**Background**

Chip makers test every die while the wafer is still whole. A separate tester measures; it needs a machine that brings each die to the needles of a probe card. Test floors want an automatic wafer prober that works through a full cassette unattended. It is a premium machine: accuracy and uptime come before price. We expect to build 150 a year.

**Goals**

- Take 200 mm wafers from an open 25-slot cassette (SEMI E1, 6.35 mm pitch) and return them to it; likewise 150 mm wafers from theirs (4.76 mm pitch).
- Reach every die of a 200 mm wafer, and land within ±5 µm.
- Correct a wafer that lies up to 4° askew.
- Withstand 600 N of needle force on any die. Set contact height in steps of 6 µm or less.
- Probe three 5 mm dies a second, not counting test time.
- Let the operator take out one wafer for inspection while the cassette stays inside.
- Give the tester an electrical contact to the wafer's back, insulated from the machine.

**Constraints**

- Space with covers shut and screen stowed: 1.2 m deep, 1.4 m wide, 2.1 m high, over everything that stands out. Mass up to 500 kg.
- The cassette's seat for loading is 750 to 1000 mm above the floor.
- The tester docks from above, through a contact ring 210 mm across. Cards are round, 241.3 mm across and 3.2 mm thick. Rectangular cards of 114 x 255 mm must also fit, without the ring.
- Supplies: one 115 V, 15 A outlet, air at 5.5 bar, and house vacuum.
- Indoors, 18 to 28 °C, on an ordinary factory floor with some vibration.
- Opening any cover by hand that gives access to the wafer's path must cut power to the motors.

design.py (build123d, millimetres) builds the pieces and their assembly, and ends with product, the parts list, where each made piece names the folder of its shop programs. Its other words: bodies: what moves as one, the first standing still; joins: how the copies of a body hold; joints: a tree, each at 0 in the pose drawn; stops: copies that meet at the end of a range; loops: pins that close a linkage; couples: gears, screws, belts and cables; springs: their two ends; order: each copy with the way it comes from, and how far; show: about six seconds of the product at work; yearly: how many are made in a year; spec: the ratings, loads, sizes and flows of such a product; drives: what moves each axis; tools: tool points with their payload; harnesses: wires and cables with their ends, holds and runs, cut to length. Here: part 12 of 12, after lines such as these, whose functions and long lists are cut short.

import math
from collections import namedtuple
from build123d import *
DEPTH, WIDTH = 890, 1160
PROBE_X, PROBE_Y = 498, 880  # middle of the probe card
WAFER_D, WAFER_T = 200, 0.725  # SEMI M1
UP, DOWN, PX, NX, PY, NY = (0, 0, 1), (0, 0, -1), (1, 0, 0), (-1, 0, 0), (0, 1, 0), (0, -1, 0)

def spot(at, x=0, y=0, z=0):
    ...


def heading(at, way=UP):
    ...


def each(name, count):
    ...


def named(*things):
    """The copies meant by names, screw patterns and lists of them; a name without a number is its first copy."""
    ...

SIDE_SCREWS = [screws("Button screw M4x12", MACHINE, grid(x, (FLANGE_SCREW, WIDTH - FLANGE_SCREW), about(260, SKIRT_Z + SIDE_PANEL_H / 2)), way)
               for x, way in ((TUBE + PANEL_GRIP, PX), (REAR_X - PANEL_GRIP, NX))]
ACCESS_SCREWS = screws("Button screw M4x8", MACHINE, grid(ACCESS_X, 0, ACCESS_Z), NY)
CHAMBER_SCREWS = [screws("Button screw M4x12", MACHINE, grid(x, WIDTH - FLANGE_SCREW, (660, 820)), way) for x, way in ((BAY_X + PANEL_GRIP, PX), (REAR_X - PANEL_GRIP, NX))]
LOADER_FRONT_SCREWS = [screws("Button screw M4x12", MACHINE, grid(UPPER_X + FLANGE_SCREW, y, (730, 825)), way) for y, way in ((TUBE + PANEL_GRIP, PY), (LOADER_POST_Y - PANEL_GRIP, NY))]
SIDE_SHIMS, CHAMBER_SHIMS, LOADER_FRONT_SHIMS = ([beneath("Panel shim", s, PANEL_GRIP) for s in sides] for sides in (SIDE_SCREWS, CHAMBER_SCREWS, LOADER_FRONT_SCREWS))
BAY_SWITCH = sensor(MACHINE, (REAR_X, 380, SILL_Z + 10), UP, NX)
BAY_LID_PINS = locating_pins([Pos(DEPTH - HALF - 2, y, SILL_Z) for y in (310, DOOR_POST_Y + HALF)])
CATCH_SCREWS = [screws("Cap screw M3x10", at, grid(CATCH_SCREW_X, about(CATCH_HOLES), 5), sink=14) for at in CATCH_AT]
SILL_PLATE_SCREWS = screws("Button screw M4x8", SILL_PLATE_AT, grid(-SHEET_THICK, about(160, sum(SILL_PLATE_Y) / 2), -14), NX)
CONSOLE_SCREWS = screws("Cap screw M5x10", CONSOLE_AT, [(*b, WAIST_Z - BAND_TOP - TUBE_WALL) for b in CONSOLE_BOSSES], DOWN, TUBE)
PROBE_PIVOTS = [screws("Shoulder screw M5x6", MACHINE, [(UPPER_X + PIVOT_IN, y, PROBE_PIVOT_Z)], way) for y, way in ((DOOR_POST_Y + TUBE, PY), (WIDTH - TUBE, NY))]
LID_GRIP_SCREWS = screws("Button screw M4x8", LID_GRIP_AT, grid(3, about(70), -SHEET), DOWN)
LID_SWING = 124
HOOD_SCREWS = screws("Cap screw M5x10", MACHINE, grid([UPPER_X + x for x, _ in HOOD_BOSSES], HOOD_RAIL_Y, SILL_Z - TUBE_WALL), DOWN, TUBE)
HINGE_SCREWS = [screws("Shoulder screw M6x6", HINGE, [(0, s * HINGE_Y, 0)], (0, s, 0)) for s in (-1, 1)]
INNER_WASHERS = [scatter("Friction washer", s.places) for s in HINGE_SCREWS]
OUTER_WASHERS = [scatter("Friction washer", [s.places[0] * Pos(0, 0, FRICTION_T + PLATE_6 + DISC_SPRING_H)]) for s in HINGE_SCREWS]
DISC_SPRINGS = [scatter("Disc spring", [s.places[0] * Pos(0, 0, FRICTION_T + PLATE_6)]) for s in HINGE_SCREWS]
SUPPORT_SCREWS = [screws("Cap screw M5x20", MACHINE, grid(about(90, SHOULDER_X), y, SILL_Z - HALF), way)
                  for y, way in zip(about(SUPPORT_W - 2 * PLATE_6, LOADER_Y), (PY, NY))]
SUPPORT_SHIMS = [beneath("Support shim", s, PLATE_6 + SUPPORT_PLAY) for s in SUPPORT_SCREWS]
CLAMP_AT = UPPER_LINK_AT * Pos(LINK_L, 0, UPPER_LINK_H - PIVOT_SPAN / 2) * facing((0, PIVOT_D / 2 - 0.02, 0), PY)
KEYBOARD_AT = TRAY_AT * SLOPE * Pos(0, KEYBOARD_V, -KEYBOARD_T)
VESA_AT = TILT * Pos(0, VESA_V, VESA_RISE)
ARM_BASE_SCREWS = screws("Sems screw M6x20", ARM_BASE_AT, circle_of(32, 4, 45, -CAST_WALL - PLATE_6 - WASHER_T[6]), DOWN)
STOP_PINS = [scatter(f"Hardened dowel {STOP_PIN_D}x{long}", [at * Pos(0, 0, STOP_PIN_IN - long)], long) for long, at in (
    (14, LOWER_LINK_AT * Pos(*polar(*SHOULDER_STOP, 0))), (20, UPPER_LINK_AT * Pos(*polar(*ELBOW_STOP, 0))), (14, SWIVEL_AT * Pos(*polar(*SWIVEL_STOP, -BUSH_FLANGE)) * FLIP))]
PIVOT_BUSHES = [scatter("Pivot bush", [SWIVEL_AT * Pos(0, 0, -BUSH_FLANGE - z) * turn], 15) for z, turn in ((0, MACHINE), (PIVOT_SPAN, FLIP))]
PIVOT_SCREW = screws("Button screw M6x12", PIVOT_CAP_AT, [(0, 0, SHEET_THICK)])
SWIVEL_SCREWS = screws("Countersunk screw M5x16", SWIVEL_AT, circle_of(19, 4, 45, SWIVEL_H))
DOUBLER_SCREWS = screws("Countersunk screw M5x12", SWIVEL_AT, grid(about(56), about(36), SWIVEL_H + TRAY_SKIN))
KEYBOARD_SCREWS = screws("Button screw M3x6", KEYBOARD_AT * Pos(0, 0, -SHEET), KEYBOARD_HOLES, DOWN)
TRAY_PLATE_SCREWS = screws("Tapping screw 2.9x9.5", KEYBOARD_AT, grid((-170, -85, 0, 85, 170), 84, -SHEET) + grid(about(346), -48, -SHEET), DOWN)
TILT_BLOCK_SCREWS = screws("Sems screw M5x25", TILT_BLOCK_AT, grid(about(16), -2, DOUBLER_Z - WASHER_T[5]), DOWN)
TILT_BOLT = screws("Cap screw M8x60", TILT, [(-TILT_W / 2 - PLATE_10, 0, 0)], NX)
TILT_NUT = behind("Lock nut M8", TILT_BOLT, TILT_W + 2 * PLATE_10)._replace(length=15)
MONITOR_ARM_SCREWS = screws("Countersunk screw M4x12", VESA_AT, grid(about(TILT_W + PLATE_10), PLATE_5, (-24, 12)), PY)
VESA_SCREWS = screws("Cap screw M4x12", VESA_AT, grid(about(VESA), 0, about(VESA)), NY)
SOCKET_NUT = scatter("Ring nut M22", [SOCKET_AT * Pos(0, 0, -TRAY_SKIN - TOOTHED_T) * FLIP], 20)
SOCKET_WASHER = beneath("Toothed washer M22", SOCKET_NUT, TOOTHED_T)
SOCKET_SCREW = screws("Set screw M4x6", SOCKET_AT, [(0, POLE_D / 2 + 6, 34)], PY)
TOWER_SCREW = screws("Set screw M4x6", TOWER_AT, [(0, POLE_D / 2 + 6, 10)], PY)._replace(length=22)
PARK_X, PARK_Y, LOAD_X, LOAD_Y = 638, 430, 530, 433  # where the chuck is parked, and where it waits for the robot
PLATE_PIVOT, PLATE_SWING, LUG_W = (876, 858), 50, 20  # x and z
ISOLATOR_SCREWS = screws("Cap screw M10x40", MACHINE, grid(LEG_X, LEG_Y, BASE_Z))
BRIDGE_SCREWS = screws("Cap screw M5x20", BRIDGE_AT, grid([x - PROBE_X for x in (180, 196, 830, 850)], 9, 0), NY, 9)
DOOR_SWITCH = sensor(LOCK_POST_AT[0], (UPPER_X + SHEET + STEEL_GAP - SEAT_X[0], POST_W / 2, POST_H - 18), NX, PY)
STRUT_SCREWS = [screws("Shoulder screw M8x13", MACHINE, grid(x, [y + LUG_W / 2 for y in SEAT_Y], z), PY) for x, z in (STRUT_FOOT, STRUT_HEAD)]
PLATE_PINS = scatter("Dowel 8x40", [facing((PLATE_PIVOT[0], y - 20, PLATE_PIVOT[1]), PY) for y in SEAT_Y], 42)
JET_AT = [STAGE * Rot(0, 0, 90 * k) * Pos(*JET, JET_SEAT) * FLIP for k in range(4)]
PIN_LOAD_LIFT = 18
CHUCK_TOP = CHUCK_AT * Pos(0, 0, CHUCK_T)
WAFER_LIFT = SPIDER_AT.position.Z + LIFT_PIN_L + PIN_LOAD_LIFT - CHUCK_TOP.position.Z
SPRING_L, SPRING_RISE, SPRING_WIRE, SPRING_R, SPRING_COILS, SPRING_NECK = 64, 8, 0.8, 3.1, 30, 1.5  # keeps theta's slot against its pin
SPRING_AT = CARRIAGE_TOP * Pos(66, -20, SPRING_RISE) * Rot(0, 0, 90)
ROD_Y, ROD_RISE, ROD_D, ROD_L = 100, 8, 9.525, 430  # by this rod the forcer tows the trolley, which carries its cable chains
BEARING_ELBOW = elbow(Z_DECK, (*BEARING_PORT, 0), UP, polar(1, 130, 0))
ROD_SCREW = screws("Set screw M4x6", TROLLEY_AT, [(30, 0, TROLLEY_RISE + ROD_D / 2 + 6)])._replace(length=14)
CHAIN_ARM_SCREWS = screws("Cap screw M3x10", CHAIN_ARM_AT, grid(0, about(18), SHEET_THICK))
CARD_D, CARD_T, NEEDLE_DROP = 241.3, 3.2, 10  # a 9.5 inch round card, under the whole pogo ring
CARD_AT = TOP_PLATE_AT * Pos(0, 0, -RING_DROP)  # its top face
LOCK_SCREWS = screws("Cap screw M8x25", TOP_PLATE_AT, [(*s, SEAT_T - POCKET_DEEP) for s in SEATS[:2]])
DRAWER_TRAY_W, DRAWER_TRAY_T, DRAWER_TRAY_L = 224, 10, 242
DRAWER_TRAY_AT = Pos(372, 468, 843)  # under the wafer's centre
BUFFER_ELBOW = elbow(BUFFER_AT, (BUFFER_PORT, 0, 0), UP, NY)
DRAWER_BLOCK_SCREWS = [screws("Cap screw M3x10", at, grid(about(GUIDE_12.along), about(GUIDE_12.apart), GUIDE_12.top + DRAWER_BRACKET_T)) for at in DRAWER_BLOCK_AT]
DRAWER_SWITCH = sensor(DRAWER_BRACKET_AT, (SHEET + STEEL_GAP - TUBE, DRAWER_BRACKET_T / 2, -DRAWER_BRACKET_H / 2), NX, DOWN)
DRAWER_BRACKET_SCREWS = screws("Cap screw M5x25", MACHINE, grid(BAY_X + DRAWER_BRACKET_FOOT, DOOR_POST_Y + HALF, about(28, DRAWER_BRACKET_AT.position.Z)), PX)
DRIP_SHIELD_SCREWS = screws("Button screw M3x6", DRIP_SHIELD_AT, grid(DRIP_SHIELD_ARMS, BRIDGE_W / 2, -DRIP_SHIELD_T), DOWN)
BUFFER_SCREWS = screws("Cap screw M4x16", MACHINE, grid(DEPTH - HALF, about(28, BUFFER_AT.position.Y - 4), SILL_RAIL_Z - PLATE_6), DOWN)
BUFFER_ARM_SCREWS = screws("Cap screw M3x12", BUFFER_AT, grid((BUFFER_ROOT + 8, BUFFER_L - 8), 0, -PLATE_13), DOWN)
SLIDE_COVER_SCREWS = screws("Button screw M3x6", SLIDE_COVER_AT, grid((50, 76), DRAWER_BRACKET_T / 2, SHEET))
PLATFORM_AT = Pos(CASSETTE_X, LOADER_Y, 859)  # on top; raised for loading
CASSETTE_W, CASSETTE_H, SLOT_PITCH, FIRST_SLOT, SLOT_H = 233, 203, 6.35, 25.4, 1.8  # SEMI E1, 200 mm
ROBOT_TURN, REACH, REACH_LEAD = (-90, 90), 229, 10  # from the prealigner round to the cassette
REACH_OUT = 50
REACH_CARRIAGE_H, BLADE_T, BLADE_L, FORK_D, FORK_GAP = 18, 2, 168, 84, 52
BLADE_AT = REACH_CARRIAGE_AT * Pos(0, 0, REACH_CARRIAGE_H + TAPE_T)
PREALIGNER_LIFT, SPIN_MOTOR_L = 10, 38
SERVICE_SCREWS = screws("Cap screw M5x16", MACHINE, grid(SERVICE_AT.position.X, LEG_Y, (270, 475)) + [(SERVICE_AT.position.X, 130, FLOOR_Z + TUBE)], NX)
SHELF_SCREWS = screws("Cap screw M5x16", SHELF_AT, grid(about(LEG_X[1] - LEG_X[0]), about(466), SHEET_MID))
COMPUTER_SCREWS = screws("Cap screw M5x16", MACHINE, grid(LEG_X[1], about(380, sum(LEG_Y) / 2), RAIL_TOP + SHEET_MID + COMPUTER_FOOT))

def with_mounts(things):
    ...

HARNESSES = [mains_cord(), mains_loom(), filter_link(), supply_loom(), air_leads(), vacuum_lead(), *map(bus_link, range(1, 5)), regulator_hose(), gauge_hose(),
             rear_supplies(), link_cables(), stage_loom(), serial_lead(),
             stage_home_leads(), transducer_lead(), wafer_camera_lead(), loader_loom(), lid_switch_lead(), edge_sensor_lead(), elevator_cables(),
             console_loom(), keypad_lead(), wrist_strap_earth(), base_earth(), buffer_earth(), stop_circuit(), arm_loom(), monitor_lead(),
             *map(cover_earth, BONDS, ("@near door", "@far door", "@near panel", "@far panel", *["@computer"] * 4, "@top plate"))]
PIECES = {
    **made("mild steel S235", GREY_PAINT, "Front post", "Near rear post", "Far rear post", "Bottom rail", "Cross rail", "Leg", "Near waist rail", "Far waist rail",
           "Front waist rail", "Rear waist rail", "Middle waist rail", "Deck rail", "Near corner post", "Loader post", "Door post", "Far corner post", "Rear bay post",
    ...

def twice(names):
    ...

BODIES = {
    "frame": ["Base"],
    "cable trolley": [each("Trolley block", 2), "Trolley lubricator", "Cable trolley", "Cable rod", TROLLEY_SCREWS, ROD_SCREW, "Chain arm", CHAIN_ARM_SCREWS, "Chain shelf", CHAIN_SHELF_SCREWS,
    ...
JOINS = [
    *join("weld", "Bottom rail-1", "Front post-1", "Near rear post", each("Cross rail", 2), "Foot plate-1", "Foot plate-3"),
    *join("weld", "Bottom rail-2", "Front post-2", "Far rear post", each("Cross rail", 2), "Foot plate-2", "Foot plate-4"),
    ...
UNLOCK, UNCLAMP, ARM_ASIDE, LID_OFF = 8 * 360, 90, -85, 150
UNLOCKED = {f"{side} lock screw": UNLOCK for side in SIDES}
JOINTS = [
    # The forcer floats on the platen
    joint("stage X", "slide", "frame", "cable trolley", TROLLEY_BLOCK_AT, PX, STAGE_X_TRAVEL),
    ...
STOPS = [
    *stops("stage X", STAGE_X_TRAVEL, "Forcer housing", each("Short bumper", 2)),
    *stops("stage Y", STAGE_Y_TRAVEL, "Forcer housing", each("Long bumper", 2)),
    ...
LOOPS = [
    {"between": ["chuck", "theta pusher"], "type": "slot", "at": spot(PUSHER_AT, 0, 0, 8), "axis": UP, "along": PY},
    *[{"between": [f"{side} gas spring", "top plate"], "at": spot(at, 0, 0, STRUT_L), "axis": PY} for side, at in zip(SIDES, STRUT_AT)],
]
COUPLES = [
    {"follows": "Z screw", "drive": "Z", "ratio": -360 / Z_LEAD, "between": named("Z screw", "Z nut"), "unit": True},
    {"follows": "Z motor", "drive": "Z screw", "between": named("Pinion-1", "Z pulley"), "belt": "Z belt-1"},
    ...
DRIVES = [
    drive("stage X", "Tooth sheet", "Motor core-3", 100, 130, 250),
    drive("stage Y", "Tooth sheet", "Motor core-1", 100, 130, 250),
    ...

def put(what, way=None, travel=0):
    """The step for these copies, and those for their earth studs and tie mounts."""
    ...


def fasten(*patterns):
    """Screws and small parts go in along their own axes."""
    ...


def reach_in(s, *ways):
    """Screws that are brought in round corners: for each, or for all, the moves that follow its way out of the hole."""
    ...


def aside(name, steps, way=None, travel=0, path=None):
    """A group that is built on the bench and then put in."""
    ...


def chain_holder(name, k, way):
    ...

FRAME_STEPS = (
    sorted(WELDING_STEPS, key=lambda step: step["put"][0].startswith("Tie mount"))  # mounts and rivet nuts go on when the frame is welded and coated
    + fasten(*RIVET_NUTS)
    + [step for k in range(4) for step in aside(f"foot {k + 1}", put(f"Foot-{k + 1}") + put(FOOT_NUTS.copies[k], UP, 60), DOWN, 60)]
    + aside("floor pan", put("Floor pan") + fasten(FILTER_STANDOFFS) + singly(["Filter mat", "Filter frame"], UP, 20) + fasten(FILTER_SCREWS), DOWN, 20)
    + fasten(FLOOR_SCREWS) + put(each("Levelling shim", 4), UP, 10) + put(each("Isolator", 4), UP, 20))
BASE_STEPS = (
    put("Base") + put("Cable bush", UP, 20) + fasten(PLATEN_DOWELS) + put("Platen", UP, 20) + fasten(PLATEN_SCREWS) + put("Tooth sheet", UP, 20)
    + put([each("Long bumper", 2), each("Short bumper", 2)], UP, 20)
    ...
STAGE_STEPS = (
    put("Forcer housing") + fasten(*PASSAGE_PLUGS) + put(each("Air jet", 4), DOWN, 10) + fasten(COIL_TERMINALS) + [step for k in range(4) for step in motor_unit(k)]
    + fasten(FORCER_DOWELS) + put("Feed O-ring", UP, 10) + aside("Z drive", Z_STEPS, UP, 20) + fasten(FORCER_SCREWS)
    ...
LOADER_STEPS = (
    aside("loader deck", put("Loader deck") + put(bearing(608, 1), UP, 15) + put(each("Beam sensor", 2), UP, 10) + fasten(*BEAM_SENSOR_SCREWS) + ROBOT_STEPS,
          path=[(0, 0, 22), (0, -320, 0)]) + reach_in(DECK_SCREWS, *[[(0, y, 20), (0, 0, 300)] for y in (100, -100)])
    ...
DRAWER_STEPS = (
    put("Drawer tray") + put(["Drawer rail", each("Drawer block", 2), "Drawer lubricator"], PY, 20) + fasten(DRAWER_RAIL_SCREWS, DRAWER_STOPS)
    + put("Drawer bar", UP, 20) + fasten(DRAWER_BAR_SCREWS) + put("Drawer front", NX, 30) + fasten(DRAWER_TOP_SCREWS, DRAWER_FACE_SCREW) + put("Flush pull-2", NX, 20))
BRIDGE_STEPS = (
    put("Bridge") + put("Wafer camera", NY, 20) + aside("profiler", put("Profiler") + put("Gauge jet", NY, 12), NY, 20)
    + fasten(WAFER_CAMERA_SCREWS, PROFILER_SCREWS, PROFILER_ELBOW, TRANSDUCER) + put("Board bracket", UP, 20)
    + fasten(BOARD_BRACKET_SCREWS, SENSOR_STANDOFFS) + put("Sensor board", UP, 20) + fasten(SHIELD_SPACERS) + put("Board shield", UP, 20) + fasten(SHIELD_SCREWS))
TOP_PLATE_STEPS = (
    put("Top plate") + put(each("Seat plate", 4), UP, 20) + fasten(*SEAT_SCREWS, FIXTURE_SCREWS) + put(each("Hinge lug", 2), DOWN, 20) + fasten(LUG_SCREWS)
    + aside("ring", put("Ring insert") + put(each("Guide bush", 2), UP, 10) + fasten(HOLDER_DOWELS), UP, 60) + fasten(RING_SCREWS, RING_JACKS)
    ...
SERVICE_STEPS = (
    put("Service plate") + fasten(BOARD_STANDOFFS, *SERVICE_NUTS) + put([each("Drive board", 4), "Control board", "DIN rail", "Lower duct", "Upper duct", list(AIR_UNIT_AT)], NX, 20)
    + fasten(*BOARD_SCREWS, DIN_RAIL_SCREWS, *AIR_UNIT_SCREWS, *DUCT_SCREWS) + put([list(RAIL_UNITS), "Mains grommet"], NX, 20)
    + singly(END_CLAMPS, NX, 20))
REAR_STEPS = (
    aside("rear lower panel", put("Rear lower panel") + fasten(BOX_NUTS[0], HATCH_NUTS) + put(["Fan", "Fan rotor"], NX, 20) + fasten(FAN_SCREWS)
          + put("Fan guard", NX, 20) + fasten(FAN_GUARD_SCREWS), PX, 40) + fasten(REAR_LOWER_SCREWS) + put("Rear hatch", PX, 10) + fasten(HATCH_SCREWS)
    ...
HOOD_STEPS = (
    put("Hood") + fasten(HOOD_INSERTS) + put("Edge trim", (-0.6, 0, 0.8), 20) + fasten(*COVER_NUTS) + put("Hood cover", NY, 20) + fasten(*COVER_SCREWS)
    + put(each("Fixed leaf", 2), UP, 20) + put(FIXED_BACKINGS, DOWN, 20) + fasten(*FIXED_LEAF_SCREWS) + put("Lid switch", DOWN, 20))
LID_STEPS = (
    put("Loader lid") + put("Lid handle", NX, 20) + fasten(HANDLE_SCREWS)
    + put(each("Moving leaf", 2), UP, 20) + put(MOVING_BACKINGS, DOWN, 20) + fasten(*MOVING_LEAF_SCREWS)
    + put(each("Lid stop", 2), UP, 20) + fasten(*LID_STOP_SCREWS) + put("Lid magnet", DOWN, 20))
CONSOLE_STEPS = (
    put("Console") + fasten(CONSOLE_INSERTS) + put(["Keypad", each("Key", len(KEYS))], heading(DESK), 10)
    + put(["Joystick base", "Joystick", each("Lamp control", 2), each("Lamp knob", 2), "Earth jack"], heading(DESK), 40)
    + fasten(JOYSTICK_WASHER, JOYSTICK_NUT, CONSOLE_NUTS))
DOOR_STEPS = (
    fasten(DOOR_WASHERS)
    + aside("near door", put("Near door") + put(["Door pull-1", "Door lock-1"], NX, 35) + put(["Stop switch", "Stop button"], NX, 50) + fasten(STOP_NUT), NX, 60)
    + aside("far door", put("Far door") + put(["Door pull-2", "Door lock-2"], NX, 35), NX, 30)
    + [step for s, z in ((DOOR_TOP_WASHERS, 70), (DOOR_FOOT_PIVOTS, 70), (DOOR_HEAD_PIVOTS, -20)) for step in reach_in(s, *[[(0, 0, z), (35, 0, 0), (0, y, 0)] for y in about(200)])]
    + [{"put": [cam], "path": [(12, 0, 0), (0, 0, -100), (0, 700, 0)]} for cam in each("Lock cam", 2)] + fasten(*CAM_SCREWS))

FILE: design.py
TRAY_STEPS = (
    put("Tray doubler") + put("Swivel hub", DOWN, 30) + fasten(SWIVEL_SCREWS, STOP_PINS[2]) + put("Keyboard tray", UP, 30) + fasten(DOUBLER_SCREWS)
    + aside("keyboard", put("Tray plate") + put("Keyboard", heading(KEYBOARD_AT), 10) + fasten(KEYBOARD_SCREWS), heading(KEYBOARD_AT, DOWN), 30) + fasten(TRAY_PLATE_SCREWS)
    + put(["Tilt block", "Pole socket"], UP, 25) + fasten(TILT_BLOCK_SCREWS, SOCKET_WASHER, SOCKET_NUT))

ARM_STEPS = (
    put("Lower link") + put("Shoulder bush", DOWN, 65) + put("Elbow pin", DOWN, 90) + fasten(STOP_PINS[1])
    + aside("upper link", put("Upper link") + put("Elbow bush", DOWN, 45) + fasten(*PIVOT_BUSHES), UP, 45)
    + aside("tray", TRAY_STEPS, UP, 45) + put("Pivot cap", DOWN, 20) + fasten(PIVOT_SCREW)
    + put("Clamp lever", heading(CLAMP_AT), 20)
    + aside("monitor", put("Monitor plate") + put(each("Monitor arm", 2), heading(VESA_AT, NY), 20) + fasten(MONITOR_ARM_SCREWS)
            + put(["Monitor", "Screen"], heading(VESA_AT, PY), 20) + fasten(VESA_SCREWS), UP, 50) + fasten(TILT_BOLT, TILT_NUT)
    + put("Tower pole", UP, 45) + fasten(SOCKET_SCREW) + put(["Tower base", each("Tower ring", 4), "Green lens", "Amber lens", "Blue lens"], UP, 25) + fasten(TOWER_SCREW))

ORDER = (

    aside("frame", FRAME_STEPS)
    + put("Magnet catch-1", DOWN, 20) + put("Magnet catch-2", NY, 20) + put("Magnet catch-3", PY, 20) + fasten(*CATCH_SCREWS)
    + aside("probe door", put("Probe door") + put("Flush pull-1", NX, 20), NX, 30) + fasten(PROBE_PIVOTS[0]) + reach_in(PROBE_PIVOTS[1], [(100, 0, 0), (0, 0, 250)])
    + fasten(*CHAMBER_SHIMS, *LOADER_FRONT_SHIMS) + aside("chamber panel", put("Chamber panel") + put("Side pod", PY, 20), PY, 30)
    + [step for s in CHAMBER_SCREWS for step in reach_in(s, [(0, -100, 0), (0, 0, 300)])]
    + put("Loader front", NX, 30) + [step for s in LOADER_FRONT_SCREWS for step in reach_in(s, [(60, 0, 0), (0, 0, 200)])]
    + aside("base", BASE_STEPS, UP, 360) + fasten(ISOLATOR_SCREWS, *DOOR_SWITCH)
    + LOADER_STEPS
    + [{"put": named("X energy chain"), "path": [(0, -6, 0), (0, 0, 260)]}] + chain_holder("Chain arm", 1, UP) + fasten(CHAIN_ARM_SCREWS)
    + aside("stage", STAGE_STEPS, UP, 240) + put("Cable rod", PX, ROD_L + 5) + fasten(ROD_SCREW) + put("Y energy chain", PX, 160)
    + aside("buffer arm", put("Buffer arm") + put(["Buffer tape", "Buffer bracket"], DOWN, 10) + fasten(BUFFER_ARM_SCREWS), DOWN, 15)
    + fasten(BUFFER_SCREWS, BUFFER_ELBOW, *BAY_SWITCH) + put("Sill plate", UP, 30) + fasten(SILL_PLATE_SCREWS)
    + aside("drawer bracket", put("Drawer bracket") + fasten(*DRAWER_SWITCH), PX, 20) + fasten(DRAWER_BRACKET_SCREWS)
    + aside("drawer", DRAWER_STEPS, NX, 480) + fasten(*DRAWER_BLOCK_SCREWS) + put("Slide cover", UP, 20) + fasten(SLIDE_COVER_SCREWS)
    + aside("bridge", BRIDGE_STEPS, UP, 60) + fasten(BRIDGE_SCREWS)
    + [{"put": named("Drip shield"), "path": [(0, 0, -20), (0, 240, 0), (0, 0, 120)]}] + reach_in(DRIP_SHIELD_SCREWS, [(0, 0, -10), (0, 200, 0), (0, 0, 120)])
    + aside("top plate", TOP_PLATE_STEPS, UP, 260) + put(PLATE_PINS.copies[0], PY, 45) + put(PLATE_PINS.copies[1], NY, 45)
    + reach_in(STRUT_SCREWS[0], [(0, 5, 0), (150, 0, 0)], [(0, 5, 0), (-30, 0, 100), (0, -200, 0), (180, 0, 0)])
    + aside("service plate", SERVICE_STEPS, NX, 220) + put(SERVICE_SCREWS, NX, 220)
    + aside("computer", put("Computer shelf") + put("Computer", UP, 20), path=[[0, 0, 10], [720, 0, 0]]) + fasten(SHELF_SCREWS, COMPUTER_SCREWS)
    + fasten(*SUPPORT_SHIMS) + aside("arm support", put("Arm support") + put("Post grommet", UP, 15), UP, 40) + [step for s in SUPPORT_SCREWS for step in reach_in(s, [(120, 0, 20), (0, 0, 250)])]
    + aside("hood", HOOD_STEPS, UP, 240) + reach_in(HOOD_SCREWS, *twice([[(0, 0, -10), (0, -340, 0)], [(0, 0, -5)]]))
    + aside("arm base", put("Arm base") + fasten(STOP_PINS[0]), UP, 20) + fasten(ARM_BASE_SCREWS)
    + aside("cassette", put("Cassette") + put(each("Wafer", 25)[1:], PX, 200), UP, 320)
    + aside("loader lid", LID_STEPS, path=[[0, 0, 2], [-40, 0, 24], [0, 0, 220]]) + put(INNER_WASHERS, UP, 30) + fasten(*DISC_SPRINGS, *OUTER_WASHERS, *HINGE_SCREWS)
    + aside("monitor arm", ARM_STEPS, UP, 70) + put("Monitor coupling", NY, 40)
    + aside("console", CONSOLE_STEPS, NX, 170) + fasten(CONSOLE_SCREWS) + put(each("Duct cover", 2), NX, 140)
    + DOOR_STEPS + fasten(*SIDE_SHIMS) + aside("near panel", put("Side panel-1"), NY, 30) + aside("far panel", put("Side panel-2"), PY, 30)
    + [step for s in SIDE_SCREWS for step in reach_in(s, *twice([[(0, y, 0), (DEPTH, 0, 0)] for y in (52, -52)]))]
    + aside("access panel", put("Access panel") + put("Side lining", PY, 10), NY, 20) + fasten(ACCESS_SCREWS)
    + put("Band-1", NY, 600) + put("Band-2", PY, 600) + REAR_STEPS
    + put("Earth spring", UP, 20) + fasten(BAY_LID_PINS)
    + aside("bay lid", put("Bay lid") + put("Lid stiffener", DOWN, 20) + put("Lid grip", UP, 10) + fasten(LID_GRIP_SCREWS), UP, 40) + fasten(LOCK_SCREWS)
    + put("Mains plug", UP, 20))

# ---------------------------------------------------------------- at work

DRAWN_BACK, AT_CASSETTE, AT_PREALIGNER, AT_CHUCK = (reach - REACH_OUT for reach in (0, 206, 178, 225))
TO_PREALIGNER, TO_CASSETTE = ROBOT_TURN
SECOND_SLOT = -50
CONTACT = round(CARD_AT.position.Z - NEEDLE_DROP - CHUCK_TOP.position.Z - WAFER_T, 3)  # the rest of the stroke is for overtravel and thin wafers
SEPARATE, DIE_STEP = CONTACT - 2, 25
CARD_X, CARD_Y = PROBE_Y - PARK_Y, PROBE_X - PARK_X
SHOW = [
    {"move": {"shoulder": ARM_ASIDE, **UNLOCKED, "robot reach": DRAWN_BACK}, "seconds": 0.8},
    {"move": {"loader lid": LID_SWING, "bay lid": LID_OFF, "top plate": PLATE_SWING, "probe door": 90, "robot turn": TO_CASSETTE, "elevator": SECOND_SLOT}, "seconds": 1.2},
    {"move": {"robot reach": AT_CASSETTE, "stage X": LOAD_Y - PARK_Y, "stage Y": LOAD_X - PARK_X}, "seconds": 1.4},
    {"move": {"robot reach": DRAWN_BACK}, "seconds": 1.4},
    {"move": {"robot turn": TO_PREALIGNER, "elevator": SECOND_SLOT - 90}, "seconds": 1.5},
    {"move": {"robot reach": AT_PREALIGNER, "elevator": SECOND_SLOT - 146}, "seconds": 1.2},
    {"move": {"prealigner lift": PREALIGNER_LIFT, "prealigner spin": 360}, "seconds": 1},
    {"move": {"prealigner lift": 0, "robot reach": DRAWN_BACK}, "seconds": 1.2},
    {"move": {"robot turn": 0, "lift pins": PIN_LOAD_LIFT, "wafer": WAFER_LIFT}, "seconds": 0.8},
    {"move": {"robot reach": AT_CHUCK}, "seconds": 1.5},
    {"move": {"robot reach": DRAWN_BACK}, "seconds": 1.5},
    {"move": {"lift pins": 0, "wafer": 0}, "seconds": 0.5},
    {"move": {"stage X": CARD_X, "stage Y": CARD_Y, "theta": 3}, "seconds": 1.8},
    {"move": {"top plate": 0, "loader lid": 0}, "seconds": 1},
    *[step for row, column in ((0, 1), (1, 1), (1, 0)) for step in (
        {"move": {"Z": CONTACT}, "seconds": 0.6},
        {"move": {"Z": SEPARATE}, "seconds": 0.2},
        {"move": {"stage X": CARD_X + column * DIE_STEP, "stage Y": CARD_Y + row * DIE_STEP}, "seconds": 0.2})],
]

product = {
    "name": "automatic wafer prober",
    "yearly": 150,
    "pieces": PIECES,
    "bodies": {name: with_mounts(things) for name, things in BODIES.items()},
    "joins": JOINS,
    "joints": JOINTS,
    "stops": STOPS,
    "loops": LOOPS,
    "couples": COUPLES,
    "springs": [{"copy": "Theta spring-1", "from": ["chuck", spot(SPRING_AT, -SPRING_NECK)], "to": ["Z carriage", spot(SPRING_AT, SPRING_L + SPRING_NECK)]}],
    "drives": DRIVES,
    "tools": [{"on": "Chuck top-1", "at": spot(CHUCK_TOP), "payload_kg": 0.06},
              {"on": "Wafer blade-1", "at": spot(BLADE_AT, BLADE_L, 0, BLADE_T), "payload_kg": 0.06},
              {"on": "Cassette platform-1", "at": spot(PLATFORM_AT), "payload_kg": 2.5}],
    "harnesses": HARNESSES,
    "order": ORDER,
    "show": SHOW,
    "spec": {
        "grams": 420000,
        "wafer": WAFER_D, "volts": 115, "watts": 900, "bar": 5.5, "mbar": 200, "range_c": [18, 28],
        "vacuum": named("Chuck top", "Wafer blade", "Spin chuck", "Buffer arm"),
        "loads": [{"on": "Chuck top-1", "newtons": 700, "way": DOWN, "at": spot(CHUCK_TOP)}],
        "flows": [{"of": "air", "bar": 5.5, "in": spot(BEARING_ELBOW.places[0], 14, 0, 7.5), "out": spot(JET_AT[3], z=-3), "bore": 1.5}],
        "mates": [["Chuck top-1", "wafer chuck 200"], ["Drawer tray-1", "wafer pocket 200", spot(DRAWER_TRAY_AT, z=DRAWER_TRAY_T - 1.5), UP],
                  ["Cassette-1", "wafer slots 200", spot(PLATFORM_AT, z=FIRST_SLOT), UP], ["Monitor plate-1", "VESA 75"]],
    },
}
